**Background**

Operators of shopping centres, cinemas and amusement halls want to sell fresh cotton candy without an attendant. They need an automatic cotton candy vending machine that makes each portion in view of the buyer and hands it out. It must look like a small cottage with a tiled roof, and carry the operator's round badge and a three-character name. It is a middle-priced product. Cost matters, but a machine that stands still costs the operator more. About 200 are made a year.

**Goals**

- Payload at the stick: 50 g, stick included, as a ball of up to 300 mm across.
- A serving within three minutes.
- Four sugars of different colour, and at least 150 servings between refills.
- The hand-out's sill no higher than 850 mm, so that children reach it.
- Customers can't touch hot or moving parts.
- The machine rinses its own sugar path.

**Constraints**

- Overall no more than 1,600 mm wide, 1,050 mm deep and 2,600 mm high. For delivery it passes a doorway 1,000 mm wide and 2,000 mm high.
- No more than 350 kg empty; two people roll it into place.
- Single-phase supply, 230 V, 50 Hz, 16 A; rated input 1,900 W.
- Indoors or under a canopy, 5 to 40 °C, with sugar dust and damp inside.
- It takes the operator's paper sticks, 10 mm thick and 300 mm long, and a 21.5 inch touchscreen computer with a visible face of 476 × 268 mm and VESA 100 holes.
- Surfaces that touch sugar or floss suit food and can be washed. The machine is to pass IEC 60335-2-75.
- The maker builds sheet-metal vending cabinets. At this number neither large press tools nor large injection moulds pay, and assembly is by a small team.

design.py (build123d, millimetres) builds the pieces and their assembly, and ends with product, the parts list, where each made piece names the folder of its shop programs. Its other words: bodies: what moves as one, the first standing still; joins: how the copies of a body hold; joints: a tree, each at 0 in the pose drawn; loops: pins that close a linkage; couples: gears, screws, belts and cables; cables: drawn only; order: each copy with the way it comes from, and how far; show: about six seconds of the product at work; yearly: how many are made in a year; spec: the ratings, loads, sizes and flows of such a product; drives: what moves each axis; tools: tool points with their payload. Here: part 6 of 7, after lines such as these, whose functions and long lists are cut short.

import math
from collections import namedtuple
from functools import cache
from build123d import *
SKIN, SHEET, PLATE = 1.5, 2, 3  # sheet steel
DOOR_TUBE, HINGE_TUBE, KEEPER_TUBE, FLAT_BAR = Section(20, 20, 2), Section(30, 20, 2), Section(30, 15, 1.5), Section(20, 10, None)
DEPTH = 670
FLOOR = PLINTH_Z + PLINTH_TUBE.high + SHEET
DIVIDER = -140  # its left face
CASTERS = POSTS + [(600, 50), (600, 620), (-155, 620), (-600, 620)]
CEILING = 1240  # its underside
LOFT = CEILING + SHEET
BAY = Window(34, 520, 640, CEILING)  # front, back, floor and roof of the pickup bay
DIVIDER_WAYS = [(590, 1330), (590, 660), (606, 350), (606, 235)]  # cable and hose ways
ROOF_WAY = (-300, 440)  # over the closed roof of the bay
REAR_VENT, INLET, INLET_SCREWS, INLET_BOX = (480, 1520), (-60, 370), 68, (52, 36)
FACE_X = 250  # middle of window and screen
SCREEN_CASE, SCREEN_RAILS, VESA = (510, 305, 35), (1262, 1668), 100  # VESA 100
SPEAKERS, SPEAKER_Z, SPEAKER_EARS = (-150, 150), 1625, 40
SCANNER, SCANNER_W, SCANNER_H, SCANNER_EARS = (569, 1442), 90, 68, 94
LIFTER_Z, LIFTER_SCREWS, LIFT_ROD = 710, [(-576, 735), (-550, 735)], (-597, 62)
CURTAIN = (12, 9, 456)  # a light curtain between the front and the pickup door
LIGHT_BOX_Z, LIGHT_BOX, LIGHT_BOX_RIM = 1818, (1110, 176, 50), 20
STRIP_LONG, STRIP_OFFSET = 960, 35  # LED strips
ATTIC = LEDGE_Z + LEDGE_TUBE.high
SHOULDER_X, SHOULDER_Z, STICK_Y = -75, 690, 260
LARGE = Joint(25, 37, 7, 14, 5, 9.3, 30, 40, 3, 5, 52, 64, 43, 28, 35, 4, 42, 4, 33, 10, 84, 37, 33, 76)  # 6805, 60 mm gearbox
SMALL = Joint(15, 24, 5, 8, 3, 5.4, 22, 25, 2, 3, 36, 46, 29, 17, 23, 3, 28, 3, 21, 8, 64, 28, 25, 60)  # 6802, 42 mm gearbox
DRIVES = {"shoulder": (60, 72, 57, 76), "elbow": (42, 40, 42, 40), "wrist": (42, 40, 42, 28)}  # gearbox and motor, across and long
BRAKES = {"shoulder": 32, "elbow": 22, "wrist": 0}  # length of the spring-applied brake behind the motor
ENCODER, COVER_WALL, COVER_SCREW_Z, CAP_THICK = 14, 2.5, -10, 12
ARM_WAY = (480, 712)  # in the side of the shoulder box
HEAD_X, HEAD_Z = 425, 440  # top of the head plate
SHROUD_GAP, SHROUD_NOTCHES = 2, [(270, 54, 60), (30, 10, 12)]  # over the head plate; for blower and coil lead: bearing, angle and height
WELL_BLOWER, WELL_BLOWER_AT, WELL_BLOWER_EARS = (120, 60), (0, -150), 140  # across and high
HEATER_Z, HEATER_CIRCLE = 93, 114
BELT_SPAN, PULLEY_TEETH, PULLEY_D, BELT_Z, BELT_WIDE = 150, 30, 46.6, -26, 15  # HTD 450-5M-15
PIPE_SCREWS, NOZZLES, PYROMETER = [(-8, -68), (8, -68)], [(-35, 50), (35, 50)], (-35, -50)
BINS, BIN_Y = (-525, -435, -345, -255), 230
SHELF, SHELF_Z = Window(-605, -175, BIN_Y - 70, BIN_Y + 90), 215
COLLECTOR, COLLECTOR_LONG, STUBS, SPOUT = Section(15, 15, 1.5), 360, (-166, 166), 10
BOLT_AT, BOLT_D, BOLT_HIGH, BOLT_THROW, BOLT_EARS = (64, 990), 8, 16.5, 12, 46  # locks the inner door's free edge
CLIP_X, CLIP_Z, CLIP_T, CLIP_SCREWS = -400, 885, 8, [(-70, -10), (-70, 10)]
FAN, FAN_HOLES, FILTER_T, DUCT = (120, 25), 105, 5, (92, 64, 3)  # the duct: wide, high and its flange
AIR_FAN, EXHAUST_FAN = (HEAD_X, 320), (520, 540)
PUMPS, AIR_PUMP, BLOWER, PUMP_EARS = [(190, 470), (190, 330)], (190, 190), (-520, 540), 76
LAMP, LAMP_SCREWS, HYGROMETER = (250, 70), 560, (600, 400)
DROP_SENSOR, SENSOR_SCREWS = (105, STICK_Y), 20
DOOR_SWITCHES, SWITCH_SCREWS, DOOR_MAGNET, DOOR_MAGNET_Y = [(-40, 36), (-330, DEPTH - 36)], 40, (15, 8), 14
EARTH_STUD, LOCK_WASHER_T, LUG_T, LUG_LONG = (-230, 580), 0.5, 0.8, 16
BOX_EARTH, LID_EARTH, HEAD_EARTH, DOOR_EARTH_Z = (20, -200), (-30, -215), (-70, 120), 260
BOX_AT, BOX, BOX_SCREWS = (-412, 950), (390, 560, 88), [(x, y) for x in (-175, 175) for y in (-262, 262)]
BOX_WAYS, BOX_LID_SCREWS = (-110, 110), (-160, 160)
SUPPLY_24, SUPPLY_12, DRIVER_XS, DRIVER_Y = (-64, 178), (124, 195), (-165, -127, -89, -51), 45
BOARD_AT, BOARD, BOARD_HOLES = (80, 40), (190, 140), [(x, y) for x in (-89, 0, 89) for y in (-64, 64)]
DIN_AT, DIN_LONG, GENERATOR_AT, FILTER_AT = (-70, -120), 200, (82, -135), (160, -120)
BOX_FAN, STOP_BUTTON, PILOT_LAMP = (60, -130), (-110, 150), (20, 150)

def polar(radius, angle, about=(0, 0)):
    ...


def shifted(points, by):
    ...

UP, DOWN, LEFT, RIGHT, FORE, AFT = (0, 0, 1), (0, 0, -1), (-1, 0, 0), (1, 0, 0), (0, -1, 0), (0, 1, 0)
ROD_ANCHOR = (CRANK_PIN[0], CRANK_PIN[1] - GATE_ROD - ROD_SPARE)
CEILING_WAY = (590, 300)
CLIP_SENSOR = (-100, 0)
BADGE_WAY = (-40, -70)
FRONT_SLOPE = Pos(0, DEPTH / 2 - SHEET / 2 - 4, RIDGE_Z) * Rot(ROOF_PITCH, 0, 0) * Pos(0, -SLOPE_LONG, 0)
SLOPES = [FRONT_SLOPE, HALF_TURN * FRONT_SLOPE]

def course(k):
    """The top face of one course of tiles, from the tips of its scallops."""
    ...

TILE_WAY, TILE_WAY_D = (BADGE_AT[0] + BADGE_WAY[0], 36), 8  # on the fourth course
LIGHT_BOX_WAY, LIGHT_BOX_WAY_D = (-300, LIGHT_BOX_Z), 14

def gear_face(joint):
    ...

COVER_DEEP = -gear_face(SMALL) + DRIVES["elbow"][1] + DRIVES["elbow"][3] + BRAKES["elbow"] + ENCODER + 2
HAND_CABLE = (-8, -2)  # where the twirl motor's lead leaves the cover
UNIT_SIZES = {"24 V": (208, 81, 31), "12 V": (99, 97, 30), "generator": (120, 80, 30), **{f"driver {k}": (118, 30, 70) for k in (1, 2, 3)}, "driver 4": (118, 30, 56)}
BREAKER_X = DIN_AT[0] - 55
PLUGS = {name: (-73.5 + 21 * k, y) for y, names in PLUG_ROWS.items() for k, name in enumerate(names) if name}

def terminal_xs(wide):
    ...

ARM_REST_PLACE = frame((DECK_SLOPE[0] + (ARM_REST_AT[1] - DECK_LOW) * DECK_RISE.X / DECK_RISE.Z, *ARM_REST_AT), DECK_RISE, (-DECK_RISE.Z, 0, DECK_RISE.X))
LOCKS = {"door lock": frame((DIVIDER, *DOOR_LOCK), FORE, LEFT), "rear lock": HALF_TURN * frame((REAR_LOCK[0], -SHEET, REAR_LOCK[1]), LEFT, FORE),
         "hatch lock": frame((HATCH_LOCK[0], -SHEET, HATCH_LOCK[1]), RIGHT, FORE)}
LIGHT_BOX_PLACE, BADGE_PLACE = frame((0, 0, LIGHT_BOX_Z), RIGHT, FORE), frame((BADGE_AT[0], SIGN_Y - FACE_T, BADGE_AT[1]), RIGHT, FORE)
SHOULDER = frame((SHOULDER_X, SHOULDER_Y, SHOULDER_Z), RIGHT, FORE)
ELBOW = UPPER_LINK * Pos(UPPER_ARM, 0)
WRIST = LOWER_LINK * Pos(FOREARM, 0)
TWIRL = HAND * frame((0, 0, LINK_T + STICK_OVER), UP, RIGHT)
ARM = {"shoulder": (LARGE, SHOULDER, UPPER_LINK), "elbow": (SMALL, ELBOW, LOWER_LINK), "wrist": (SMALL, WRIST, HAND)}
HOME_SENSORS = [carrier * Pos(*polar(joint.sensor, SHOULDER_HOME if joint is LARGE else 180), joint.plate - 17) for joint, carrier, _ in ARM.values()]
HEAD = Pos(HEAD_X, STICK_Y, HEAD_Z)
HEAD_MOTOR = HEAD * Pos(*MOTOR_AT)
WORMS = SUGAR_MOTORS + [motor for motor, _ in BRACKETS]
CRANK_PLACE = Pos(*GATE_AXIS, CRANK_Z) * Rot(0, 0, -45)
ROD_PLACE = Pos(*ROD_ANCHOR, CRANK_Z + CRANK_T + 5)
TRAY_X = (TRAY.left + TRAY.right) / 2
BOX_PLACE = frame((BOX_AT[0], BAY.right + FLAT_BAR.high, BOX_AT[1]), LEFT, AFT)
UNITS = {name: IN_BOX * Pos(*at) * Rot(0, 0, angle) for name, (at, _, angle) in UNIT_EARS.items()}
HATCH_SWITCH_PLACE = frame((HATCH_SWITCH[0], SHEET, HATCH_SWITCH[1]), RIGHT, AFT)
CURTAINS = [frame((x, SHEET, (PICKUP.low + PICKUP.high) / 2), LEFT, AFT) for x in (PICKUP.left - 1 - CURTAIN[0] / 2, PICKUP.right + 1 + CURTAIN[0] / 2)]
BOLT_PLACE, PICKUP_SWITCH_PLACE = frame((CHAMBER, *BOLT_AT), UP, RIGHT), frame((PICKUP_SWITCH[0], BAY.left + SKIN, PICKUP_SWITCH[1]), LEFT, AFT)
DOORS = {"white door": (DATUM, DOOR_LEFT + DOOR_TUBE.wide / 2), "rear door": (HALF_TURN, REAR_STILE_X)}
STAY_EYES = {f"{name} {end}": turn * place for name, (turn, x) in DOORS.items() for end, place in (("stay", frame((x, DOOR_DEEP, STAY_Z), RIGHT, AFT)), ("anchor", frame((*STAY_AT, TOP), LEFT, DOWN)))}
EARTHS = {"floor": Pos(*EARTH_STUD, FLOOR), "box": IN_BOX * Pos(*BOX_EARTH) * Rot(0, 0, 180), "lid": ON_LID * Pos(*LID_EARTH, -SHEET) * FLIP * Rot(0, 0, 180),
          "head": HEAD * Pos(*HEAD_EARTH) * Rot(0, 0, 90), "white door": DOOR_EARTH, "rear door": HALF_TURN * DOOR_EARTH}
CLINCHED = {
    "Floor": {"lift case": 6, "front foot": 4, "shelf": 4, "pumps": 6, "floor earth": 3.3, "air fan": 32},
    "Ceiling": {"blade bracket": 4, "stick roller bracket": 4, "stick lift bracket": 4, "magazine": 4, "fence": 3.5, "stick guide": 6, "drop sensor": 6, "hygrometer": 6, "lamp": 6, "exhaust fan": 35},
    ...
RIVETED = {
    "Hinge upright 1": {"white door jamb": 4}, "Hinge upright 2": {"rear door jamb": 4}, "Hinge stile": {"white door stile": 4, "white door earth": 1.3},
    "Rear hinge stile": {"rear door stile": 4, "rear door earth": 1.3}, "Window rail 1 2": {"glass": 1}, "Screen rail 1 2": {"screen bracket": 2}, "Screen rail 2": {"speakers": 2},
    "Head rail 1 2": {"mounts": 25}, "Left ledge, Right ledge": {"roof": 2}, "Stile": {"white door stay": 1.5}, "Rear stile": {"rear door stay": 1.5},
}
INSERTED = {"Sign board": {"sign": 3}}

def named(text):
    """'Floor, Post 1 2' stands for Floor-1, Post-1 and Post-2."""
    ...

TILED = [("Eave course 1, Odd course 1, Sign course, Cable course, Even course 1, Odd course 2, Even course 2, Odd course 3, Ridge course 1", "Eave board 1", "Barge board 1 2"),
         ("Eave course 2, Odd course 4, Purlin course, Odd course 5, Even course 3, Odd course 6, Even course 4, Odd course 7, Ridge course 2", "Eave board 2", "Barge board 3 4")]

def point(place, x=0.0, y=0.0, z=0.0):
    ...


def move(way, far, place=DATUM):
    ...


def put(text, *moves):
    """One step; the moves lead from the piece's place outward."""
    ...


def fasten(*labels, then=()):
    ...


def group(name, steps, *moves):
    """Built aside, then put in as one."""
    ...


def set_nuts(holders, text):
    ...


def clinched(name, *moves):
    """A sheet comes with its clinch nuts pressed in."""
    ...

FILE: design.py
def riveted(*texts):
    return [step for text in texts for step in set_nuts(RIVETED, text)]


def earthed(name, *then):
    k, off = list(EARTHS).index(name) + 1, move(UP, 5, EARTHS[name])
    return [put(f"Lock washer {k}", off, *then), put(f"Earth lug {k}", off, *then), *fasten(f"{name} earth", then=then)]


def tiled(name, slope, courses, eave, barges):
    laid = slope * course(0)
    steps = [*[put(strip, move(UP, 40, laid)) for strip in courses.split(", ")], put(barges, move(DOWN, 40, laid)), put(eave, move(DOWN, 40, laid))]
    return group(name, steps, move(FORE, 70, laid), move(UP, 200, slope))


def fitted(text, how):
    return {"put": named(text), "in_place": how}


OUT_FRONT, OUT_BACK, LIFTED = move(FORE, 800), move(AFT, 400), move(UP, 1700)


def joint_steps(name, k):
    """One joint, on a plate that is already there. Each bearing is pressed on the shaft by its inner ring; the housing then slides over them, and the shaft still turns to meet the key."""
    joint, place, _ = ARM[name]
    size, part, n = ("Large", "Shoulder", 1) if joint is LARGE else ("Small", "Joint", k - 1)
    title, out, back = name.capitalize(), move(UP, 60, place), move(DOWN, 60, place)
    bearing = [put(f"{size} inner ring {b}, {size} outer ring {b}", back) for b in (2 * n - 1, 2 * n)]
    return [put(f"Stop pin {3 * k - 2} {3 * k - 1}, {size} lip seal {n}", out), put(f"Home sensor {k}", back), put(f"{part} shaft {n}", out),
            bearing[1], put(f"{part} inner spacer {n}, {part} spacer {n}", back), bearing[0], put(f"{part} housing {n}", back),
            put(f"{title} gearbox, {title} motor, {title} output", back), *fasten(f"{name} gearbox"), put(f"{size} sleeve {n}", out)]


def link_steps(link, k):
    return [put(link), put(f"Stop pin {3 * k}, Home magnet {k}", move(AFT, 30))]


def lock_steps(k, name, plate=None, then=()):
    out, back = move(UP, 40, LOCKS[name]), move(DOWN, 24, LOCKS[name])
    return [*([put(f"Lock plate {plate}", out)] if plate else []), put(f"Lock barrel {k}, Lock plug {k}", out, *then), put(f"Lock nut {k}", back)]


def cam_steps(k, name):
    return [*[put(f"{piece} {k}", move(DOWN, 3, LOCKS[name]), move(AFT, 20, LOCKS[name])) for piece in ("Lock cam", "Cam washer")], *fasten(name)]


def stay_eye(label, *then):
    return [put(f"Stay eye {list(STAY_EYES).index(label) + 1}", move(UP, 10, STAY_EYES[label]), *then), *fasten(label, then=then)]


def hung(name, steps, first, unhook):
    """A door is set on the frame's leaves, and its three pins are driven in for good."""
    def three(start):
        return " ".join(str(start + k) for k in range(3))

    turn = DOORS[name][0]
    out = move(FORE, 800, turn)
    leaves = [put(f"Hinge leaf {three(first)}", move(AFT, 20, turn)), *fasten(f"{name} stile"), *earthed(name), *stay_eye(f"{name} stay")]
    return [put(f"Frame leaf {three(first)}", out), *fasten(f"{name} jamb"), *stay_eye(f"{name} anchor", out), *group(name, steps + leaves, move(RIGHT, unhook, turn), out),
            put(f"Hinge pin {three(first)}", move(UP, 80), move(RIGHT, 60, turn))]


def bracket_steps(name, bracket, k):
    motor = WORMS[k - 1]
    return [put(bracket), put(f"Worm gearmotor {k}, Worm output {k}", move(DOWN, 70, motor)), *fasten(f"{name} motor")]


WELDMENT = [
    put("Plinth rail 1 2"), put("Plinth side 1 2, Plinth cross"), put("Step side 1 2"), put("Step front"), put("Caster plate 1 2 3 4 5 6", move(DOWN, 50)), put("Post plate 1 2"), *clinched("Floor"),
    put("Rail leg 1 2 3 4, Tank tray", move(UP, 300)), put("Head rail 1 2"), put("Front upright 1 2, Upright 1 2, Hinge upright 1 2", LIFTED),
    *clinched("Divider", LIFTED), *clinched("Deck", LIFTED), put("Keeper 1", move(RIGHT, 40), OUT_FRONT), *clinched("Shoulder box", move(RIGHT, 40), OUT_FRONT),
    put("Shoulder box side", move(DOWN, 10), move(AFT, 400)),
    *clinched("Ceiling", LIFTED), put("Rod anchor, Keeper 2", LIFTED), *clinched("Pickup bay", move(LEFT, 600)), put("Box rail 1 2", move(AFT, 20), LIFTED),
    put("Side skin 1", move(RIGHT, 100)), put("Side skin 2", move(LEFT, 100)), put("Clip post", move(UP, 70), OUT_FRONT), put("Clip arm", move(RIGHT, 40), OUT_FRONT),
    *clinched("Rear skin", OUT_BACK), put("Keeper 3", move(FORE, 10), LIFTED), *clinched("Top plate"),
]
SPINDLE_STEPS = [
    put("Spindle"), put("Pipe bush 1"), put("Pipe bush 2", move(DOWN, 30)), put("Spindle inner ring 2, Spindle outer ring 2", move(DOWN, 130)),
    put("Spindle inner spacer, Spindle spacer", move(DOWN, 130)), put("Spindle inner ring 1, Spindle outer ring 1", move(DOWN, 90)), put("Spindle housing", move(UP, 150)),
]
# The belt goes on with its pulleys; the motor is then drawn back in its slots and screwed tight.
HEAD_MODULE = [
    put("Head plate"), *group("spindle", SPINDLE_STEPS), *fasten("spindle housing"),
    put("Heater post 1 2 3"), *fasten("heater posts"), put("Head hub"), *fasten("hub 1", "hub 2"), put("Induction coil"), *fasten("heater"), put("Head cup"), *fasten("cup"),
    *group("lid", [put("Head lid"), put("Deflector", move(DOWN, 20)), *fasten("lid centre")]), *fasten("lid"),
    put("Nozzle 1 2, Pyrometer", move(UP, 160)), put("Nozzle nut 1 2 3", move(DOWN, 60)), put("Head motor, Head rotor"),
    *group("belt drive", [put("Spindle pulley, Motor pulley"), fitted("Belt", "wound")], move(DOWN, 60)), *fasten("spindle pulley", "motor pulley", "head motor"),
    *group("sugar pipe", [put("Sugar pipe"), put("Water tube", move(DOWN, 260)), put("Pipe bracket", move(UP, 220))], move(DOWN, 260)),
    put("Lock washer 7 8", move(DOWN, 10)), *fasten("pipe"),
    put("Well blower"), *fasten("well blower"), put("Funnel clip"), *fasten("funnel"), put("Funnel"), *earthed("head"),
]
WELL_STEPS = [put("Inner sleeve"), put("Sleeve stay 1 2 3"), put("Well sleeve", move(UP, 150)), put("Well flange"), put("Gutter floor", move(DOWN, 50)), put("Gutter lip"),
              put("Air shroud, Drain spout", move(DOWN, 50))]
SUGAR_STATION = [
    put("Sugar shelf"), *group("collecting box", [put("Collecting box"), put("Hose stub 1 2", move(AFT, 40))], move(FORE, 150)),
    put("Collector plug 1", move(LEFT, 14), move(FORE, 150)), put("Collector plug 2", move(RIGHT, 14), move(FORE, 150)),
    *[put(f"Worm gearmotor {k}, Worm output {k}", move(AFT, 80)) for k in (1, 2, 3, 4)], *fasten("sugar motors"), put("Coupling 1 2 3 4", move(FORE, 130)),
    put("Meter roller 1 2 3 4", move(FORE, 100)), put("Meter block 1 2 3 4", move(FORE, 120)), *fasten("meters"),
    *fasten(*[f"{screw} {k}" for screw in ("sugar roller", "roller stub") for k in (1, 2, 3, 4)]),
]
MAGAZINE_STEPS = [put("Magazine base"), put("Magazine end 1 2"), put("Magazine back", move(UP, 300)), put("Magazine baffle", move(UP, 300)), put("Stick ramp", move(FORE, 100)), put("Stick roller", move(RIGHT, 400))]
GATE_STEPS = [put("Inner door"), put("Door shaft", move(RIGHT, 50)), put("Thrust washer", move(DOWN, 50)), put("Door bearing 1", move(DOWN, 50)), put("Door bearing 2")]
HAND_STEPS = [
    put("Twirl housing"), put("Twirl motor, Twirl output", move(DOWN, 40, TWIRL)), *fasten("twirl motor"),
    *group("holder", [put("Stick holder"), *[put(f"Small inner ring {k}, Small outer ring {k}", move(DOWN, 40, TWIRL)) for k in (6, 5)],
                      put("Grip spring", move(RIGHT, 40, TWIRL)), *fasten("grip spring", then=[move(UP, 60, TWIRL)]), put("Cushion spring", move(UP, 80, TWIRL))],
           move(UP, 40, TWIRL)), *fasten("holder"),
]
ARM_STEPS = [
    *link_steps("Upper arm", 1), *joint_steps("elbow", 2), put("Drive cover 1", move(AFT, 160)), *fasten("elbow cover 1", "elbow cover 2"),
    *group("forearm", [*link_steps("Forearm", 2), *joint_steps("wrist", 3), put("Drive cover 2", move(AFT, 160)), *fasten("wrist cover 1", "wrist cover 2")], move(FORE, 200)),
    *fasten("elbow flange", "elbow centre"), put("Elbow cap", move(FORE, 40)), *fasten("elbow cap"),
    *group("hand plate", link_steps("Hand plate", 3), move(FORE, 60)), *fasten("wrist flange", "wrist centre"),
    *group("twirl drive", HAND_STEPS, move(FORE, 80)), *fasten("twirl housing"), put("Hand cover", move(FORE, 80)), *fasten("hand cover 1", "hand cover 2"),
]
BOX_STEPS = [
    put("Electrical box"), *set_nuts(CLINCHED, "Electrical box"), put("Standoff 3 4 5 6 7 8", move(FORE, 20)), fitted("Grommet 8 9 10 11", "opened"),
    put("Drive supply, Logic supply, Stepper driver 1 2 3, Head driver, Induction generator, Mains filter", move(AFT, 120)),
    *group("rail", [put("DIN rail"), put("Breaker, Contactor, Terminal block, Arm relay", move(LEFT, 220))], move(AFT, 120)), *fasten("units", "rail"), *earthed("box"),
    put("Motion board", move(AFT, 120)), *fasten("board"),
]
LID_STEPS = [put("Box lid"), *set_nuts(CLINCHED, "Box lid"), put("Fan 3", move(FORE, 60)), *fasten("box fan"), *earthed("lid"), put("Stop button, Pilot lamp", move(AFT, 80)), put("Panel nut 1 2", move(FORE, 80))]
PINK_FRONT = [
    put("Pink front"), put("Front stud 1 2 3 4", move(FORE, 60)), put("Guide stile 1 2, Keeper 4", move(AFT, 80)),
    put("Hatch", move(FORE, 80)), *[put(f"Hatch lug {k}, Hatch neck {k}", move(AFT, 60)) for k in (1, 2)], put("Light curtain 1 2, Hatch switch, Door magnet 4", move(AFT, 80)),
    *group("pickup door", [put("Pickup door"), *clinched("Door lifter", move(AFT, 40)), *fasten("lifter"), put("Door magnet 3", move(DOWN, 20)),
                           put("Shutter guide 1", move(LEFT, 40)), put("Shutter guide 2", move(RIGHT, 40))],
          move(AFT, 100)), *fasten("guides"),
    *group("plaque", [put("Plaque shell"), put("Trim boss 1 2 3 4", move(AFT, 60)), put("Plaque face", move(FORE, 30)), *fasten("plaque face")], move(FORE, 60)),
    put("Right eave", move(FORE, 80)), put("Left eave", move(FORE, 80)),
    *group("payment box", [put("Payment shell"), put("Trim boss 5 6", move(AFT, 60)), put("Payment face", move(FORE, 30))], move(FORE, 60)), *fasten("trim"),
    *lock_steps(3, "hatch lock", 2), *cam_steps(3, "hatch lock"),
]
WHITE_DOOR = [
    put("White front"), put("Stile, Hinge stile", move(AFT, 60)), put("Window rail 1 2, Screen rail 1 2, Door catch", move(AFT, 60)), put("Standoff 1 2", move(FORE, 20)),
    *riveted("Stile", "Hinge stile", "Window rail 1 2", "Screen rail 1 2", "Screen rail 2"),
    put("Window gasket", move(AFT, 60)), put("Glass bed 1", move(UP, 30)), put("Window glass", move(AFT, 60)), put("Glass bed 2 3", move(AFT, 60)),
    put("Glass clamp 1 2", move(AFT, 60)), *fasten("glass"),
    put("Touchscreen, Scanner, Speaker 1 2", move(AFT, 60)), put("Screen bracket", move(AFT, 60)), *fasten("screen", "screen bracket", "speakers", "scanner"), put("Door magnet 1", move(AFT, 40)),
    put("Sill seal 1", move(DOWN, 20)), put("Sill seal 2"),
]
REAR_DOOR = [put("Rear door"), *set_nuts(CLINCHED, "Rear door"), put("Louvre 3", move(AFT, 40)), *fasten("door louvre"),
             put("Rear stile, Rear hinge stile", move(FORE, 60)), *riveted("Rear stile", "Rear hinge stile"), put("Door magnet 2", move(FORE, 60)),
             *lock_steps(2, "rear lock", 1), *cam_steps(2, "rear lock")]

ROOF = [
    put("Ledge rail 1 2"), put("Right ledge, Left ledge"), put("Front fascia, Rear fascia", move(UP, 300)),
    put("Gable 1", move(RIGHT, 100)), put("Gable 2", move(LEFT, 100)),
    put("Sign purlin, Purlin 1", move(UP, 100, FRONT_SLOPE * course(0))), put("Purlin 2 3", move(UP, 100, SLOPES[1] * course(0))), put("Ridge crest"),
    put("Chimney half 1 3", move(UP, 250)), put("Chimney half 2 4", move(UP, 250)), *riveted("Left ledge, Right ledge"), put("Ridge seal 1", move(FORE, 100)), put("Ridge seal 2", move(AFT, 100)),
    fitted("Small grommet", "opened"), put("Light strip 1 2", move(FORE, 150)),
    *group("light box", [put("Light box shell"), put("Trim boss 7 8 9 10", move(AFT, 60)), put("Light box face", move(FORE, 30))], move(FORE, 150)), *fasten("light box"),
    *tiled("front slope", SLOPES[0], *TILED[0]), *tiled("rear slope", SLOPES[1], *TILED[1]), *fasten("front tiles", "rear tiles"), fitted("Roof grommet", "opened"),
    put("Sign leg 1 2 3"), *fasten("sign legs"), put("Chimney cap 1 2"), *fasten("chimney caps"),
    *group("badge", [put("Badge shell"), put("Trim boss 11 12", move(AFT, 60)), put("Badge face", move(FORE, 30)),
                     *group("badge back", [put("Badge back"), put("Badge strip 1 2", move(FORE, 20))], move(AFT, 40))], move(FORE, 200)), *fasten("badge"),
    *group("sign", [put("Sign board"), *set_nuts(INSERTED, "Sign board"), put("First character, Second character, Third character", move(FORE, 20))], move(FORE, 200)), *fasten("sign"),
]
ORDER = [
    *WELDMENT, *riveted("Hinge upright 1", "Hinge upright 2", "Head rail 1 2"), fitted("Grommet 1 2 3 4 5 6 7", "opened"), put("Arm rest", move(UP, 20, ARM_REST_PLACE), OUT_FRONT),
    put("Edge trim 1", move(UP, 10), move(RIGHT, 200), OUT_FRONT), put("Edge trim 2", move(FORE, 10), move(RIGHT, 200), OUT_FRONT), put("Louvre 1 2", OUT_BACK), *fasten("louvres"),
    put("Fan filter 1", move(LEFT, 160), OUT_FRONT), put("Fan 1", move(LEFT, 160), OUT_FRONT), *fasten("air fan", then=[move(LEFT, 160), OUT_FRONT]), put("Rubber mount 1 2 3 4", move(UP, 10), OUT_FRONT),
    *group("head module", HEAD_MODULE, move(UP, 1), OUT_FRONT), *fasten("mounts", then=[move(UP, 20), OUT_FRONT]),
    *group("well", WELL_STEPS, move(UP, 185), OUT_FRONT), *fasten("well"),
    put("Water pump 1", move(UP, 100), OUT_FRONT), put("Water pump 2", move(UP, 100), OUT_FRONT), put("Air pump, Door switch 1", OUT_FRONT), put("Blower, Door switch 2", move(UP, 5), OUT_BACK),
    *earthed("floor", OUT_BACK), *fasten("pumps"),
    put("Mains inlet", OUT_BACK), *fasten("inlet"), put("Waste can", move(UP, 16), OUT_FRONT), put("Tank 1", move(UP, 16), OUT_FRONT),
    *group("sugar station", SUGAR_STATION, OUT_FRONT), *fasten("shelf"),
    *[step for k in (1, 2, 3, 4) for step in group(f"bin {k}", [put(f"Sugar bin {k}"), put(f"Bin gate {k}", move(FORE, 130)), *fasten(f"bin gate {k}", then=[move(RIGHT, 60)]), put(f"Bin cap {k}")],
                                                     move(UP, 27), OUT_FRONT)],
    put("Door switch 3", move(AFT, 10), move(UP, 60), OUT_FRONT), *fasten("pickup switch", then=[move(UP, 60), OUT_FRONT]),
    put("Lift case, Lift rod", move(RIGHT, 4), OUT_FRONT), *fasten("lift case", then=[move(UP, 130), move(RIGHT, 40), OUT_FRONT]),
    put("Pickup clip", move(UP, 10), OUT_FRONT), *fasten("clip"), put("Light sensor 2", move(UP, 10), OUT_FRONT), *fasten("clip sensor", then=[move(UP, 30), OUT_FRONT]),
    *[put(piece, move(UP, 30), OUT_FRONT) for piece in ("Fan filter 2", "Fan 2", "Exhaust duct")], *fasten("exhaust fan"), put("Stick guide", move(UP, 50), OUT_FRONT), *fasten("stick guide"),
    *group("magazine", MAGAZINE_STEPS, move(UP, 50), move(RIGHT, 32), OUT_FRONT), *fasten("magazine", then=[move(UP, 310), OUT_FRONT]),
    *group("roller drive", bracket_steps("stick roller", "Tall bracket 2", 6), move(RIGHT, 20), move(UP, 20), OUT_FRONT), *fasten("stick roller bracket", "stick roller"),
    *group("lift drive", [*bracket_steps("stick lift", "Low bracket", 7), *group("channel", [put("Stick channel"), put("Drive hub 2", move(FORE, 30))], move(AFT, 40)), *fasten("stick lift")], OUT_FRONT),
    *fasten("stick lift bracket"), put("Stick fence", move(UP, 5), OUT_FRONT), *fasten("fence"),
    put("Light sensor 1, Humidity sensor, Chamber light", move(DOWN, 30), OUT_FRONT),
    *fasten("drop sensor", "hygrometer", "lamp", then=[move(DOWN, 40), OUT_FRONT]),
    *lock_steps(1, "door lock", then=[move(LEFT, 40), OUT_FRONT]), *cam_steps(1, "door lock"),
    *group("pink front", PINK_FRONT, OUT_FRONT), *fasten("front head", then=[move(DOWN, 20), move(AFT, 560), move(LEFT, 30), OUT_BACK]),
    *fasten("front foot", then=[move(UP, 420), move(AFT, 560), move(LEFT, 30), OUT_BACK]),
    put("Front nut 1 2", move(AFT, 100), move(RIGHT, 100), move(AFT, 700)), put("Front nut 3 4", move(AFT, 100), move(LEFT, 150), move(AFT, 700)),
    *fasten("lift rod", then=[move(UP, 250), move(AFT, 100), move(RIGHT, 900), OUT_FRONT]),
    *group("inner door", GATE_STEPS, move(DOWN, 18), move(RIGHT, 160), move(DOWN, 45), move(FORE, 20), move(RIGHT, 130), OUT_FRONT), *fasten("door bearings"),
    put("Door crank", move(UP, 120), move(RIGHT, 30), OUT_FRONT), put("Crank pin", move(AFT, 25, CRANK_PLACE), move(UP, 120), OUT_FRONT),
    put("Push case, Push rod", move(UP, 120), OUT_FRONT), put("Shoulder screw 1 2", move(UP, 120), OUT_FRONT),
    put("Bolt case, Door bolt", move(FORE, 10), move(RIGHT, 60), OUT_FRONT), *fasten("door bolt", then=[move(RIGHT, 60), OUT_FRONT]),
    *group("blade drive", [*bracket_steps("blade", "Tall bracket 1", 5), *group("blade", [put("Blade"), put("Drive hub 1", move(FORE, 30))], move(AFT, 40)), *fasten("blade")], move(DOWN, 30), OUT_FRONT),
    *fasten("blade bracket", then=[move(DOWN, 20), move(FORE, 30), move(DOWN, 150), OUT_FRONT]),
    *group("shoulder", [put("Shoulder plate"), *joint_steps("shoulder", 1)], OUT_FRONT), *fasten("shoulder plate"),
    *group("arm", ARM_STEPS, OUT_FRONT), *fasten("shoulder flange", "shoulder centre"), put("Shoulder cap", OUT_FRONT), *fasten("shoulder cap"), put("Stick", move(UP, 60, TWIRL), OUT_FRONT),
    *group("electrical box", BOX_STEPS, OUT_BACK), *fasten("box"), *group("box lid", LID_STEPS, OUT_BACK), *fasten("box lid 1", "box lid 2"),
    put("Post 1 2", OUT_FRONT), *fasten("posts"), *[put(f"Caster {k}, Caster wheel {k}, Caster foot {k}, Caster thumbwheel {k}", move(DOWN, 100)) for k in range(1, len(CASTERS) + 1)],
    *fasten("casters left", then=[move(LEFT, 30), move(DOWN, 100)]), *fasten("casters right", then=[move(RIGHT, 30), move(DOWN, 100)]),
    *group("roof", ROOF), *fasten("roof"),
    put("Door seal 1 2", OUT_FRONT), put("Door seal 3", OUT_BACK), *hung("white door", WHITE_DOOR, 1, 14), *hung("rear door", REAR_DOOR, 4, 24),
]

# ---------------------------------------------------------------- cables and hoses
# Rails
#   230 V 16 A  inlet, filter, breaker with residual-current trip; from there to the 12 V supply, and through the contactor to the 24 V supply and the induction generator (5.2 A).
#               The earth core goes from the inlet to a screw of its own in the floor and to the terminal block, and from there to the box, its lid, the head and both doors.
#               The coil has a thermostat and a thermal fuse.
#   24 V 21 A   drive supply, fused terminal block; three stepper drivers with two brakes (5.5 A in all), head driver (3 A, and 9 A on its run-up, before the blowers start), motion board (9 A).
#   12 V 8.5 A  logic supply, always on; touchscreen (3 A), lights (2.5 A), the board's regulator, and the coils of contactor and arm relay.
#   5 V 1 A     regulator on the motion board, fed by either rail, so that the controller runs on through a stop; angle sensors and other sensors. The touchscreen feeds scanner and speakers.
# Stop circuit
#   The contactor's coil lies in series with the stop button, both service-door switches, the hatch's switch, and the arm relay's first contact and the inner door's bolt contact side by side:
#   drives and heat have power only while the pickup door is shut or the inner door is bolted. Without 24 V the brakes close and the bolt stays shot.
#   The pickup door's switch feeds the arm relay's coil, behind the other switches. The relay's second contact feeds stepper drivers 1 to 3: the arm has power only while that door is shut.
# Loads and inputs
#   shoulder, elbow, wrist   stepper drivers 1 to 3; motor, brake and absolute encoder in one cable each; RS-485 from the board, with position and alarms back; home sensors to the board
#   head                     head driver, motor and Hall sensors in one cable; speed and tacho on the board
#   induction coil           generator, switched by the board; the pyrometer gives the board the cup's temperature
#   twirl, blade, stick lift, inner door, pickup door   a bridge each on the board (limited to 1.9 A, the pickup door's to 0.8 A, the inner door's to 0.6 A); encoder, angle sensor or end switch in the same cable
#   sugar rollers, stick roller, door bolt, pumps, fans   low-side outputs of the board; angle sensors in the same cable
#   both blowers             24 V through their plugs on the board, with a speed signal
#   light curtain            input of the board: the pickup door closes only while it is clear, and opens again when it is broken
#   light sensors, humidity sensor, touchscreen         inputs and serial port of the board
def cable(d, finish, *points):
    """Straight runs through the points, with round corners; a point on a moving body is (body, point)."""
    points = [p if isinstance(p[0], str) else ("cabinet", p) for p in points]
    bodies, spots = [body for body, _ in points], [Vector(*p) for _, p in points]
    runs = [b - a for a, b in zip(spots, spots[1:])]
    through = [(bodies[0], spots[0], runs[0])]
    for k in range(1, len(runs)):
        before, after = runs[k - 1], runs[k]
        leg = min(5 * d, before.length * (0.95 if k == 1 else 0.48), after.length * (0.95 if k == len(runs) - 1 else 0.48))
        through += [(bodies[k], spots[k] - before.normalized() * leg, before), (bodies[k], spots[k] + after.normalized() * leg, after)]
    through.append((bodies[-1], spots[-1], runs[-1]))
    return {"d": d, "finish": finish, "through": [[body, [round(v, 1) for v in at], [round(v, 3) for v in way.normalized()]] for body, at, way in through]}


def twin(d, *points):
    """A red lead and its black return, side by side."""
    points = [p if isinstance(p[0], str) else ("cabinet", p) for p in points]
    aside = [Vector(0.3 * d, 0, 0), *[Vector(0.3 * d, 0.3 * d, 0.3 * d)] * (len(points) - 2), Vector(0.3 * d, 0, 0)]
    return [cable(d, finish, *[(body, tuple(Vector(*p) + by * way)) for (body, p), by in zip(points, aside)]) for finish, way in ((RED_LEAD, 1), (RETURN_LEAD, -1))]


def lane(k, *points):
    """The k-th of sixteen cables that run side by side."""
    offset = [LANE * (n - 1.5) for n in (k % 4, k // 4, (k + k // 4) % 4)]
    return [tuple(a + b for a, b in zip(p, offset)) for p in points]


def box(u, v, w):
    return point(BOX_PLACE, u, v, w)


def terminal(unit, k, rise=0):
    wide, long, high = UNIT_SIZES[unit]
    return point(UNITS[unit], terminal_xs(wide)[k], 6 - long / 2, high - 7 + rise)


def wired(unit, k, level):
    """From a terminal straight up to a level of the box."""
    return [terminal(unit, k), terminal(unit, k, level - SHEET - UNIT_SIZES[unit][2] + 7)]


def plug(name, level=46):
    u, v = shifted([PLUGS[name]], BOARD_AT)[0]
    return [box(u, v, 16), box(u, v, level)]


def link(body, place, *points):
    return [(body, point(place, *p)) for p in points]


def worm_lead(k):
    """Into the end cap of a worm gearmotor."""
    return [point(WORMS[k - 1], x, 3, -12.5) for x in (90, 71)]


def way(k):
    return [(DIVIDER + x, *DIVIDER_WAYS[k]) for x in (-50, 50)]


LANE = 7
BLACK_LEAD, GREY_LEAD = "black rubber", "grey plastic"  # sheathed, several cores
RED_LEAD, RETURN_LEAD, EARTH_LEAD, HOSE = "red plastic", "black plastic", "#9bc53d plastic", "#dfe6ea plastic"
POWER_U, SIGNAL_U = BOX_WAYS
BUNDLE_W, BUNDLE_Y = 46, BAY.right + FLAT_BAR.high + 46
LOFT_Z, RUN_Z = DIVIDER_WAYS[0][1], DIVIDER_WAYS[2][1]
UP_TO_LOFT = [box(SIGNAL_U, 200, BUNDLE_W), (BOX_AT[0] - SIGNAL_U, BUNDLE_Y, LOFT_Z), *way(0)]
SIGNALS_DOWN = [box(SIGNAL_U, -100, BUNDLE_W)]
TO_SHOULDER = [(-240, BUNDLE_Y, 610), *way(1)[:1], (-20, *DIVIDER_WAYS[1])]
# The arm's five leads are wrapped as one harness: 530 from grommet to elbow, where the way over the sill takes 430 at most.
THROUGH_ARM_WAY = [(-22, ARM_WAY[0] + 50, ARM_WAY[1]), (-22, *ARM_WAY), (60, *ARM_WAY), (95, ARM_WAY[0] + 12, 765), (135, ARM_WAY[0] + 12, 735)]
NECK, MOTOR_ENDS = -COVER_DEEP, {name: gear_face(ARM[name][0]) - sum(sizes[1::2]) - BRAKES[name] - ENCODER for name, sizes in DRIVES.items()}
BEHIND = NECK - 42  # the leads turn here, 17 before the passage's rear edge
ROUND_DUCT = [(420, 590, LOFT_Z), (420, 440, LOFT_Z)]
RAIL_V, CONTACTOR_U, BLOCK_U, RELAY_U = DIN_AT[1], BREAKER_X + 42, BREAKER_X + 92, BREAKER_X + 129


def below(u, z):
    return [(BOX_AT[0] - u, BUNDLE_Y, z)]


def to_arm(k, u):
    return lane(k, box(u, -215, BUNDLE_W), *below(u, 610), *TO_SHOULDER)


def to_right(k, u):
    return lane(k, box(u, -215, BUNDLE_W), *below(u, RUN_Z), *way(2))


def to_left(k):
    return lane(k, box(SIGNAL_U, -215, BUNDLE_W), *below(SIGNAL_U, 420))


def bight(x):
    return link("upper arm", ELBOW, (42 + x, 34, BEHIND))


def past_elbow(x):
    """Tied at the elbow's cover and led on to the wrist's."""
    return [*bight(x), *link("upper arm", ELBOW, (x - 10, 14, BEHIND - 5)), *link("forearm", WRIST, (x - 70, 0, BEHIND - 8))]


def home_lead(body, place):
    return link(body, place, (-2.9, 0, BEHIND), (-2.9, 0, NECK - 9), (-SMALL.sensor, 0, NECK + 1), (-SMALL.sensor, 0, SMALL.plate - 17))


def stepper_lead(k):
    u = DRIVER_XS[k - 1] + 9
    return [*wired(f"driver {k}", 0, 82), box(u, -55, 82), box(-175 + 6 * k, -60, 60), box(-175 + 6 * k, -195, BUNDLE_W), *to_arm(8 + k, POWER_U)]


def in_loft(name, k, d, *points):
    return cable(d, GREY_LEAD if d > 3 else BLACK_LEAD, *plug(name), *lane(k, *UP_TO_LOFT), *points)


def under_ceiling(k, *points):
    return [*lane(k, *ROUND_DUCT, (CEILING_WAY[0], ROUND_DUCT[1][1], LOFT_Z), (*CEILING_WAY, LOFT_Z), (*CEILING_WAY, CEILING - 45)), *points]


def up_to(stub, low):
    """From a level below it to a stub that points down."""
    return [(*stub[:2], low), stub]


def pump_hoses(tank_y, pump, *onward):
    """From the can to a pump, and on through its check valve."""
    barb = (pump[1] - 59, FLOOR + 26)
    return [cable(6, HOSE, (TANK_MOUTH, tank_y, FLOOR + 12), (TANK_MOUTH, tank_y, 402), (pump[0] - 60, barb[0] - 30, 402), (pump[0] - 60, barb[0] - 30, barb[1]),
          (pump[0] - 10, barb[0] - 22, barb[1]), (pump[0] - 10, *barb)),
            cable(6, HOSE, (pump[0] + 10, *barb), (pump[0] + 10, barb[0] - 25, barb[1]), (260, barb[0] - 25, onward[0][2]), *onward)]


def from_front(k, *points):
    """From the pink column's front, under the bay, up into the box."""
    return [*points, *lane(k, (points[-1][0], 500, 590), *below(SIGNAL_U, 590), box(SIGNAL_U, -215, BUNDLE_W))]


def from_block(k):
    return [box(BLOCK_U - 16 + 8 * k, RAIL_V - v, 18) for v in (30, 58)]


def to_lug(name, body="cabinet"):
    return link(body, EARTHS[name], (LUG_LONG + 20, 0, 3.2), (LUG_LONG, 0, 3.2))


TANK_MOUTH, STUB_Y, STUB_Z = TRAY_X + 50, BIN_Y + COLLECTOR.wide / 2 + 30, SHELF_Z - SHEET - COLLECTOR.high / 2
SCREEN_BACK, INLET_Y, COIL_BEARING = SHEET + SCREEN_CASE[2], DEPTH - INLET_BOX[1], SHROUD_NOTCHES[1][0]
MAINS = [
    cable(8, BLACK_LEAD, (INLET[0], INLET_Y, INLET[1]), (INLET[0], 606, INLET[1]), *reversed(to_right(13, POWER_U)[1:-1]), box(POWER_U, -240, BUNDLE_W), box(-40, -225, 16),
          box(FILTER_AT[0], -225, 16), box(FILTER_AT[0], -153, 16)),
    cable(3, EARTH_LEAD, (INLET[0] - 10, INLET_Y, INLET[1]), (INLET[0] - 10, 600, INLET[1] - 10), *lane(3, *way(2)[:1], (EARTH_STUD[0] + 40, EARTH_STUD[1], RUN_Z)),
          *[(EARTH_STUD[0] + x, EARTH_STUD[1], FLOOR + 3.2) for x in (40, LUG_LONG)]),
    cable(6, BLACK_LEAD, box(FILTER_AT[0], -87, 20), box(FILTER_AT[0], -52, 20), box(BREAKER_X, -52, 20), box(BREAKER_X, RAIL_V + 42, 20)),
    cable(6, BLACK_LEAD, box(BREAKER_X, RAIL_V - 42, 20), box(BREAKER_X, RAIL_V - 68, 20), box(CONTACTOR_U, RAIL_V - 68, 20), box(CONTACTOR_U, RAIL_V - 42, 20)),
    cable(5, BLACK_LEAD, box(BREAKER_X + 8, RAIL_V - 42, 45), box(BREAKER_X + 8, RAIL_V - 66, 45), box(-22, RAIL_V - 66, 58), box(-22, 124, 58), box(70, 124, 50), *wired("12 V", 0, 50)[::-1]),
    cable(5, BLACK_LEAD, box(CONTACTOR_U - 8, RAIL_V + 42, 40), box(CONTACTOR_U - 8, -45, 40), box(-187, -45, 45), box(-187, 125, 45), *wired("24 V", 0, 45)[::-1]),
    cable(5, BLACK_LEAD, box(CONTACTOR_U + 8, RAIL_V + 42, 45), box(CONTACTOR_U + 8, -58, 45), box(30, -58, 48), *wired("generator", 0, 48)[::-1]),
    cable(7, "#8d8f93 plastic", *wired("generator", 6, 52), box(-70, -180, BUNDLE_W), *to_right(14, POWER_U), (540, 606, RUN_Z),
          *[point(HEAD, *polar(r, COIL_BEARING), z) for r, z in ((133, RUN_Z - HEAD_Z), (133, 7), (47, 7), (47, HEATER_Z))]),
]
EARTH_LEADS = [
    cable(3, EARTH_LEAD, *from_block(5), *to_right(0, POWER_U), (INLET[0] + 10, 596, INLET[1]), (INLET[0] + 10, INLET_Y, INLET[1])),
    cable(3, EARTH_LEAD, *from_block(0), box(-15, BOX_EARTH[1], 30), *to_lug("box")),
    cable(3, EARTH_LEAD, *from_block(1), box(-75, -185, 60), *to_lug("lid")),
    cable(3, EARTH_LEAD, *from_block(2), *to_right(2, POWER_U), (290, 600, RUN_Z), (290, 470, RUN_Z + 20), (300, 460, HEAD_Z + 20), *to_lug("head")),
    cable(3, EARTH_LEAD, *from_block(3), *to_right(1, POWER_U), (590, 600, RUN_Z), (590, 90, RUN_Z), ("white door", (600, 40, RUN_Z)), *to_lug("white door", "white door")),
    cable(3, EARTH_LEAD, *from_block(4), *lane(6, box(POWER_U, -215, BUNDLE_W), *below(POWER_U, 480)), (-580, 585, 420), ("rear door", (-595, DEPTH - 40, RUN_Z)), *to_lug("rear door", "rear door")),
]
SWITCH_END, SWITCH_Z = (DOOR_SWITCHES[0][0] - 14, DOOR_SWITCHES[0][1]), FLOOR + 10  # its leads lie low, under the cans' way out
LOW_VOLTAGE = [
    *twin(4.5, *wired("24 V", 8, 66), box(-24, 110, 66), box(-24, -50, 66), box(BLOCK_U, -55, 30), box(BLOCK_U, RAIL_V + 30, 30)),
    *[lead for k in range(4) for u in [BLOCK_U - 15 + 8 * k] for lead in twin(3, box(u, RAIL_V + 14, 50), box(u, RAIL_V + 14, 82), box(u, -40, 82), *wired(f"driver {k + 1}", 1, 82)[::-1])],
    *twin(3, box(BLOCK_U + 18, RAIL_V + 14, 50), box(BLOCK_U + 18, RAIL_V + 14, 76), *plug("24 V", 76)[::-1]),
    *[cable(3, BLACK_LEAD, *plug(name, 80), *wired(f"driver {k}", 5, 80)[::-1]) for k, name in enumerate(("shoulder", "elbow", "wrist", "head"), 1)],
    cable(3, BLACK_LEAD, *plug("heater", 40), *wired("generator", 2, 40)[::-1]),
    *twin(2, *wired("12 V", 2, 72), *plug("12 V", 72)[::-1]),
    cable(3, BLACK_LEAD, *plug("box fan", 76), box(BOX_FAN[0], BOX_FAN[1] + 85, 76), box(BOX_FAN[0], BOX_FAN[1] + FAN[0] / 2, 76)),
    *twin(2, *wired("12 V", 1, 40), box(PILOT_LAMP[0], PILOT_LAMP[1], 38), box(*PILOT_LAMP, 52)),
    cable(3, RED_LEAD, *wired("12 V", 2, 38), box(60, 175, 37), box(STOP_BUTTON[0] + 25, 175, 37), box(STOP_BUTTON[0] + 4, STOP_BUTTON[1], 37), box(STOP_BUTTON[0] + 4, STOP_BUTTON[1], 47)),
    cable(3, RED_LEAD, box(STOP_BUTTON[0] - 4, STOP_BUTTON[1], 47), box(STOP_BUTTON[0] - 4, STOP_BUTTON[1], 37), box(-187, 128, 55), box(-187, -200, 55), *to_right(15, POWER_U),
          (-124, 600, 270), (-124, 100, 270), (-116, 75, SWITCH_Z), (-112, SWITCH_END[1] + 4, SWITCH_Z), (SWITCH_END[0], SWITCH_END[1] + 4, SWITCH_Z)),
    cable(3, RED_LEAD, (SWITCH_END[0], SWITCH_END[1] - 4, SWITCH_Z), (-118, SWITCH_END[1] - 4, SWITCH_Z), (-120, 90, SWITCH_Z), (-115, 140, 215), (-115, 595, 215), (-115, 620, 246),
          (-190, 620, 246), (*DOOR_SWITCHES[1], 246), (*DOOR_SWITCHES[1], FLOOR + 13)),
    cable(3, RED_LEAD, (DOOR_SWITCHES[1][0] - 6, DOOR_SWITCHES[1][1], FLOOR + 13), (DOOR_SWITCHES[1][0] - 6, DOOR_SWITCHES[1][1], 500), *lane(5, *below(POWER_U, 600), box(POWER_U, -215, BUNDLE_W)),
          box(BLOCK_U - 16, RAIL_V - 62, 26), box(BLOCK_U - 16, RAIL_V - 30, 26)),
    cable(3, BLACK_LEAD, *from_front(6, point(PICKUP_SWITCH_PLACE, 0, -7, 7), point(PICKUP_SWITCH_PLACE, 0, -25, 7), (-572, 42, 660), (-574, 40, 600)),
          box(BLOCK_U, RAIL_V - 66, 40), box(BLOCK_U, RAIL_V - 48, 26), box(BLOCK_U, RAIL_V - 30, 26)),
    cable(3, BLACK_LEAD, *[point(HATCH_SWITCH_PLACE, 0, 0, z) for z in (13, 45)], (-155, 75, 590), (-155, 480, 590), *lane(3, *below(POWER_U, 600), box(POWER_U, -215, BUNDLE_W)),
          box(BLOCK_U - 8, RAIL_V - 66, 26), box(BLOCK_U - 8, RAIL_V - 30, 26)),
    # The arm's 24 V to its relay and back to the fuses, and the relay's coil and first contact
    *[cable(d, finish, box(BLOCK_U + a, RAIL_V + 30, w), box(BLOCK_U + a, RAIL_V + out, w), box(RELAY_U + b, RAIL_V + out, w), box(RELAY_U + b, RAIL_V + 30, w))
      for d, finish, a, b, out, w in ((3, RED_LEAD, 20, -4, 46, 20), (3, RED_LEAD, 12, 4, 52, 20), (4, BLACK_LEAD, 16, 0, 49, 10))],
    cable(3, RED_LEAD, box(BLOCK_U + 16, RAIL_V - 30, 26), box(BLOCK_U + 16, RAIL_V - 70, 34), box(CONTACTOR_U + 10, RAIL_V - 70, 40), box(CONTACTOR_U + 10, RAIL_V - 42, 40)),
    cable(3, RETURN_LEAD, box(CONTACTOR_U, RAIL_V + 42, 56), box(CONTACTOR_U, -52, 56), box(-18, -52, 62), box(-18, 118, 62), box(110, 118, 44), *wired("12 V", 1, 44)[::-1]),
]
ARM_CABLES = [
    cable(6, BLACK_LEAD, *stepper_lead(1)[:-1], (SHOULDER_X + 25, 600, 670), (SHOULDER_X, 600, SHOULDER_Z), point(SHOULDER, 0, 0, MOTOR_ENDS["shoulder"])),
    cable(5, BLACK_LEAD, *stepper_lead(2), *lane(10, *THROUGH_ARM_WAY), *bight(-4), *link("upper arm", ELBOW, (1.5, 0, BEHIND), (1.5, 0, MOTOR_ENDS["elbow"]))),
    cable(5, BLACK_LEAD, *stepper_lead(3), *lane(11, *THROUGH_ARM_WAY), *past_elbow(0), *link("forearm", WRIST, (1.5, 0, BEHIND), (1.5, 0, MOTOR_ENDS["wrist"]))),
    cable(3.5, BLACK_LEAD, *plug("twirl"), *lane(0, *SIGNALS_DOWN), *to_arm(0, SIGNAL_U), *lane(0, *THROUGH_ARM_WAY), *past_elbow(6),
          *link("forearm", WRIST, (10, 42, NECK - 30), (10, 42, -10)), *link("hand", TWIRL, (HAND_CABLE[0], -55, HAND_CABLE[1]), (HAND_CABLE[0], -9.3, HAND_CABLE[1]))),
    cable(2.5, BLACK_LEAD, *plug("shoulder home"), *lane(1, *SIGNALS_DOWN), *to_arm(1, SIGNAL_U)[:-1], (-118, 586, 655), point(HOME_SENSORS[0] * Pos(-10, -6, -150)),
          point(HOME_SENSORS[0], 0, 0, -30), point(HOME_SENSORS[0])),
    cable(2.5, BLACK_LEAD, *plug("elbow home"), *lane(2, *SIGNALS_DOWN), *to_arm(2, SIGNAL_U), *lane(2, *THROUGH_ARM_WAY), *bight(-9), *home_lead("upper arm", ELBOW)),
    cable(2.5, BLACK_LEAD, *plug("wrist home"), *lane(3, *SIGNALS_DOWN), *to_arm(3, SIGNAL_U), *lane(3, *THROUGH_ARM_WAY), *past_elbow(-5), *home_lead("forearm", WRIST)),
]
LOWER_CABLES = [
    cable(7, BLACK_LEAD, *wired("driver 4", 0, 78), box(-5, -30, 78), box(-12, -160, 62), box(-85, -185, 56), *to_right(12, POWER_U), (HEAD_X, 606, RUN_Z + 20), (HEAD_X, 520, 575),
          (HEAD_X, STICK_Y + BELT_SPAN, 575),
          point(HEAD_MOTOR, 0, 0, 95)),
    cable(3, "#8d8f93 plastic", *plug("head sensor"), *lane(4, *SIGNALS_DOWN), *to_right(4, SIGNAL_U), (310, 600, RUN_Z), (330, 540, 285), (330, 230, 285), (392, 228, 300),
          point(HEAD, *PYROMETER, -80), point(HEAD, *PYROMETER, -12)),
    cable(4, GREY_LEAD, *plug("well blower"), *lane(9, *SIGNALS_DOWN), *to_right(9, SIGNAL_U), (560, 606, RUN_Z),
          *[point(HEAD * Pos(*WELL_BLOWER_AT), x, 0, z) for x, z in ((135, RUN_Z - HEAD_Z), (135, 30), (WELL_BLOWER[0] / 2, 30))]),
    *[cable(3, BLACK_LEAD, *from_front(k, point(bar, 0, -CURTAIN[2] / 2, 5), (x, 7, 615), (x + inward, 30, 590)), *lane(k, *SIGNALS_DOWN), *plug(name)[::-1])
      for k, name, bar, inward in zip((3, 7), ("curtain sender", "curtain receiver"), CURTAINS, (30, -10)) for x in [bar.position.X]],
    *[cable(4, GREY_LEAD, *plug(name), *lane(k, *SIGNALS_DOWN), *to_right(k, SIGNAL_U), *lane(k, (125, 606, RUN_Z), (140, 590, 260)), (140, at[1] + 70, 260), (at[0], at[1] + 70, 250),
          (at[0], at[1] + 25, 240), (at[0], at[1] + 25, top))
      for k, name, at, top in ((5, "rinse pump", PUMPS[0], FLOOR + 44), (6, "steam pump", PUMPS[1], FLOOR + 44), (7, "air pump", AIR_PUMP, FLOOR + 52))],
    cable(3, BLACK_LEAD, *plug("air fan"), *lane(8, *SIGNALS_DOWN), *to_right(8, SIGNAL_U), (400, 610, RUN_Z), (400, 560, FLOOR + 17), (400, AIR_FAN[1] + FAN[0] / 2, FLOOR + 17)),
    *[cable(4, GREY_LEAD, *plug(f"sugar roller {k}"), *lane(8 + k, *SIGNALS_DOWN), *to_left(8 + k), (BINS[k - 1] + 80, 500, 400), (BINS[k - 1] + 60, 400, 260), point(WORMS[k - 1], 60, 3, -50),
          point(WORMS[k - 1], 60, 3, -24.7)) for k in (1, 2, 3, 4)],
    cable(4, GREY_LEAD, *plug("blower"), *lane(13, *SIGNALS_DOWN), *to_left(13), (BLOWER[0], BLOWER[1] + 40, 300), (BLOWER[0], BLOWER[1] + 40, FLOOR + 69)),
    cable(4, GREY_LEAD, *plug("pickup door"), *lane(14, *SIGNALS_DOWN), *to_left(14), (-625, 500, 380), (-625, LIFT_ROD[1] + 54, 380), (LIFT_ROD[0], LIFT_ROD[1] + 54, 340),
          (LIFT_ROD[0], LIFT_ROD[1] + 54, FLOOR + 114)),
    cable(3, BLACK_LEAD, *plug("clip sensor"), *lane(15, *SIGNALS_DOWN), *to_left(15), (-635, 500, 400), (-635, 72, 400), (-635, 72, 670), (-640, 225, 670), (-640, 225, CLIP_Z + 12), (-615, STICK_Y, CLIP_Z + 12),
          (CLIP_X + CLIP_SENSOR[0] - 8, STICK_Y, CLIP_Z + 12)),
]
UPPER_CABLES = [
    in_loft("stick roller", 0, 4, (400, 580, LOFT_Z), (400, 380, LOFT_Z + 50), (400, 200, LOFT_Z + 50), *worm_lead(6)),
    in_loft("stick lift", 1, 4, (0, 580, LOFT_Z), (0, 300, LOFT_Z), (-40, 222, LOFT_Z), *worm_lead(7)),
    in_loft("inner door", 2, 4, (-20, 580, LOFT_Z), (-20, ROD_ANCHOR[1] + 125, LOFT_Z), *link("push case", ROD_PLACE, (28, 120, 0), (28, 94, 0))),
    in_loft("exhaust fan", 3, 3, (420, 590, LOFT_Z), (420, EXHAUST_FAN[1], LOFT + 17), (EXHAUST_FAN[0] - FAN[0] / 2, EXHAUST_FAN[1], LOFT + 17)),
    in_loft("blade", 4, 4, *under_ceiling(4, (570, 229, CEILING - 75), *worm_lead(5))),
    *[cable(3, BLACK_LEAD, *start, *lane(k, *UP_TO_LOFT), *under_ceiling(k, (580, 150, CEILING - 20), (480, y, CEILING - 8), (-110, y, CEILING - 8), (-126, y - 60, CEILING - 40),
                                                                       (-126, y - 60, BOLT_AT[1] + 15)))
      for k, y, start in ((13, 108, plug("door bolt")), (14, 112, [box(BLOCK_U + 8, RAIL_V + 14, 50), box(BLOCK_U + 8, RAIL_V + 14, 60), box(60, -40, 58)]))],  # the bolt's coil, and its contact
    in_loft("drop sensor", 5, 3, *under_ceiling(5, (480, 325, CEILING - 10), (DROP_SENSOR[0], 325, CEILING - 10), (DROP_SENSOR[0], DROP_SENSOR[1] + 8, CEILING - 10))),
    in_loft("humidity", 6, 3, *under_ceiling(6, (HYGROMETER[0], 350, CEILING - 30), (HYGROMETER[0], 365, CEILING - 10), (HYGROMETER[0], HYGROMETER[1] - 15, CEILING - 10))),
    cable(4, BLACK_LEAD, *wired("12 V", 3, BUNDLE_W), *lane(7, *UP_TO_LOFT), *under_ceiling(7, (590, 230, CEILING - 20), (500, 130, CEILING - 8), (500, LAMP[1] + 12, CEILING - 8))),
    *[cable(d, finish, *start, *lane(k, *UP_TO_LOFT, *ROUND_DUCT, (560, 400, LOFT_Z + 60), (595, 90, LOFT_Z - 20)), ("white door", (585, 55, 1590)), ("white door", (x, 70, 1560)),
          ("white door", (x, SCREEN_BACK, 1560)))
      for d, finish, start, k, x in ((5, BLACK_LEAD, wired("12 V", 4, BUNDLE_W), 8, 460), (4, GREY_LEAD, plug("touchscreen"), 9, 440))],
    cable(3, BLACK_LEAD, *[("white door", p) for p in ((480, SCREEN_BACK, SCANNER[1]), (480, SCREEN_BACK + 18, SCANNER[1]), (SCANNER[0], SCREEN_BACK + 18, SCANNER[1]), (SCANNER[0], 20, SCANNER[1]))]),
    *[cable(3, BLACK_LEAD, *[("white door", (FACE_X + x, y, z)) for y, z in ((SCREEN_BACK, 1570), (SCREEN_BACK + 18, 1570), (SCREEN_BACK + 18, SPEAKER_Z), (24, SPEAKER_Z))]) for x in SPEAKERS],
    *[lead for k, s in ((10, 1), (11, -1)) for lead in twin(2, *wired("12 V", 3, BUNDLE_W), *lane(k, *UP_TO_LOFT[:2], (*ROOF_WAY, LOFT_Z), (*ROOF_WAY, LIGHT_BOX_Z)),
          (LIGHT_BOX_WAY[0], 60, LIGHT_BOX_Z + 2 * s), (LIGHT_BOX_WAY[0], -18, LIGHT_BOX_Z + 2 * s),
            (LIGHT_BOX_WAY[0], -18, LIGHT_BOX_Z + s * STRIP_OFFSET), (LIGHT_BOX_WAY[0], -3, LIGHT_BOX_Z + s * STRIP_OFFSET))],

    # The badge's cable fills its grommet, and hangs in a drip loop over the closed top plate.
    cable(5, BLACK_LEAD, *wired("12 V", 3, BUNDLE_W), *lane(12, *UP_TO_LOFT[:2], (*ROOF_WAY, LOFT_Z), (*ROOF_WAY, LIGHT_BOX_Z + 30)), (-360, 300, LIGHT_BOX_Z + 30), (-400, 200, ATTIC + 10),
          (TILE_WAY[0], 130, ATTIC + 10), *[point(FRONT_SLOPE * course(3), *TILE_WAY, z) for z in (-60, 30)],
          *[point(BADGE_PLACE, *BADGE_WAY, z) for z in (-22, 16)], point(BADGE_PLACE, BADGE_WAY[0], 0, 16), point(BADGE_PLACE, BADGE_WAY[0], 0, 3)),
    *twin(2, *[point(BADGE_PLACE, 40, y, z) for y, z in ((0, 3), (0, 15), (60, 15), (60, 3))]),
]
# A hand's 100 N on the edge of an open door puts under 400 N on its stay.
STAYS = [cable(2, "stainless steel", *link(name, STAY_EYES[f"{name} stay"], (LUG_LONG, 0, 3), (LUG_LONG + 20, 0, 3)), *link(name, DOORS[name][0], *bight),
               *link("cabinet", STAY_EYES[f"{name} anchor"], (LUG_LONG + 20, 0, 3), (LUG_LONG, 0, 3)))
         for name, bight in (("white door", [(-50, 60, 1590), (70, 75, 1275), (150, 75, 1275)]), ("rear door", [(320, 40, 1400), (310, 85, 1400)]))]
# Each hose is stretched 15 over its stub or barb and has a clip there; it is drawn to the stub's mouth
SUGAR_WAY, STEAM_TEE = (DIVIDER_WAYS[3][0] - 4, DIVIDER_WAYS[3][1] - 8), (310, 251, 265)
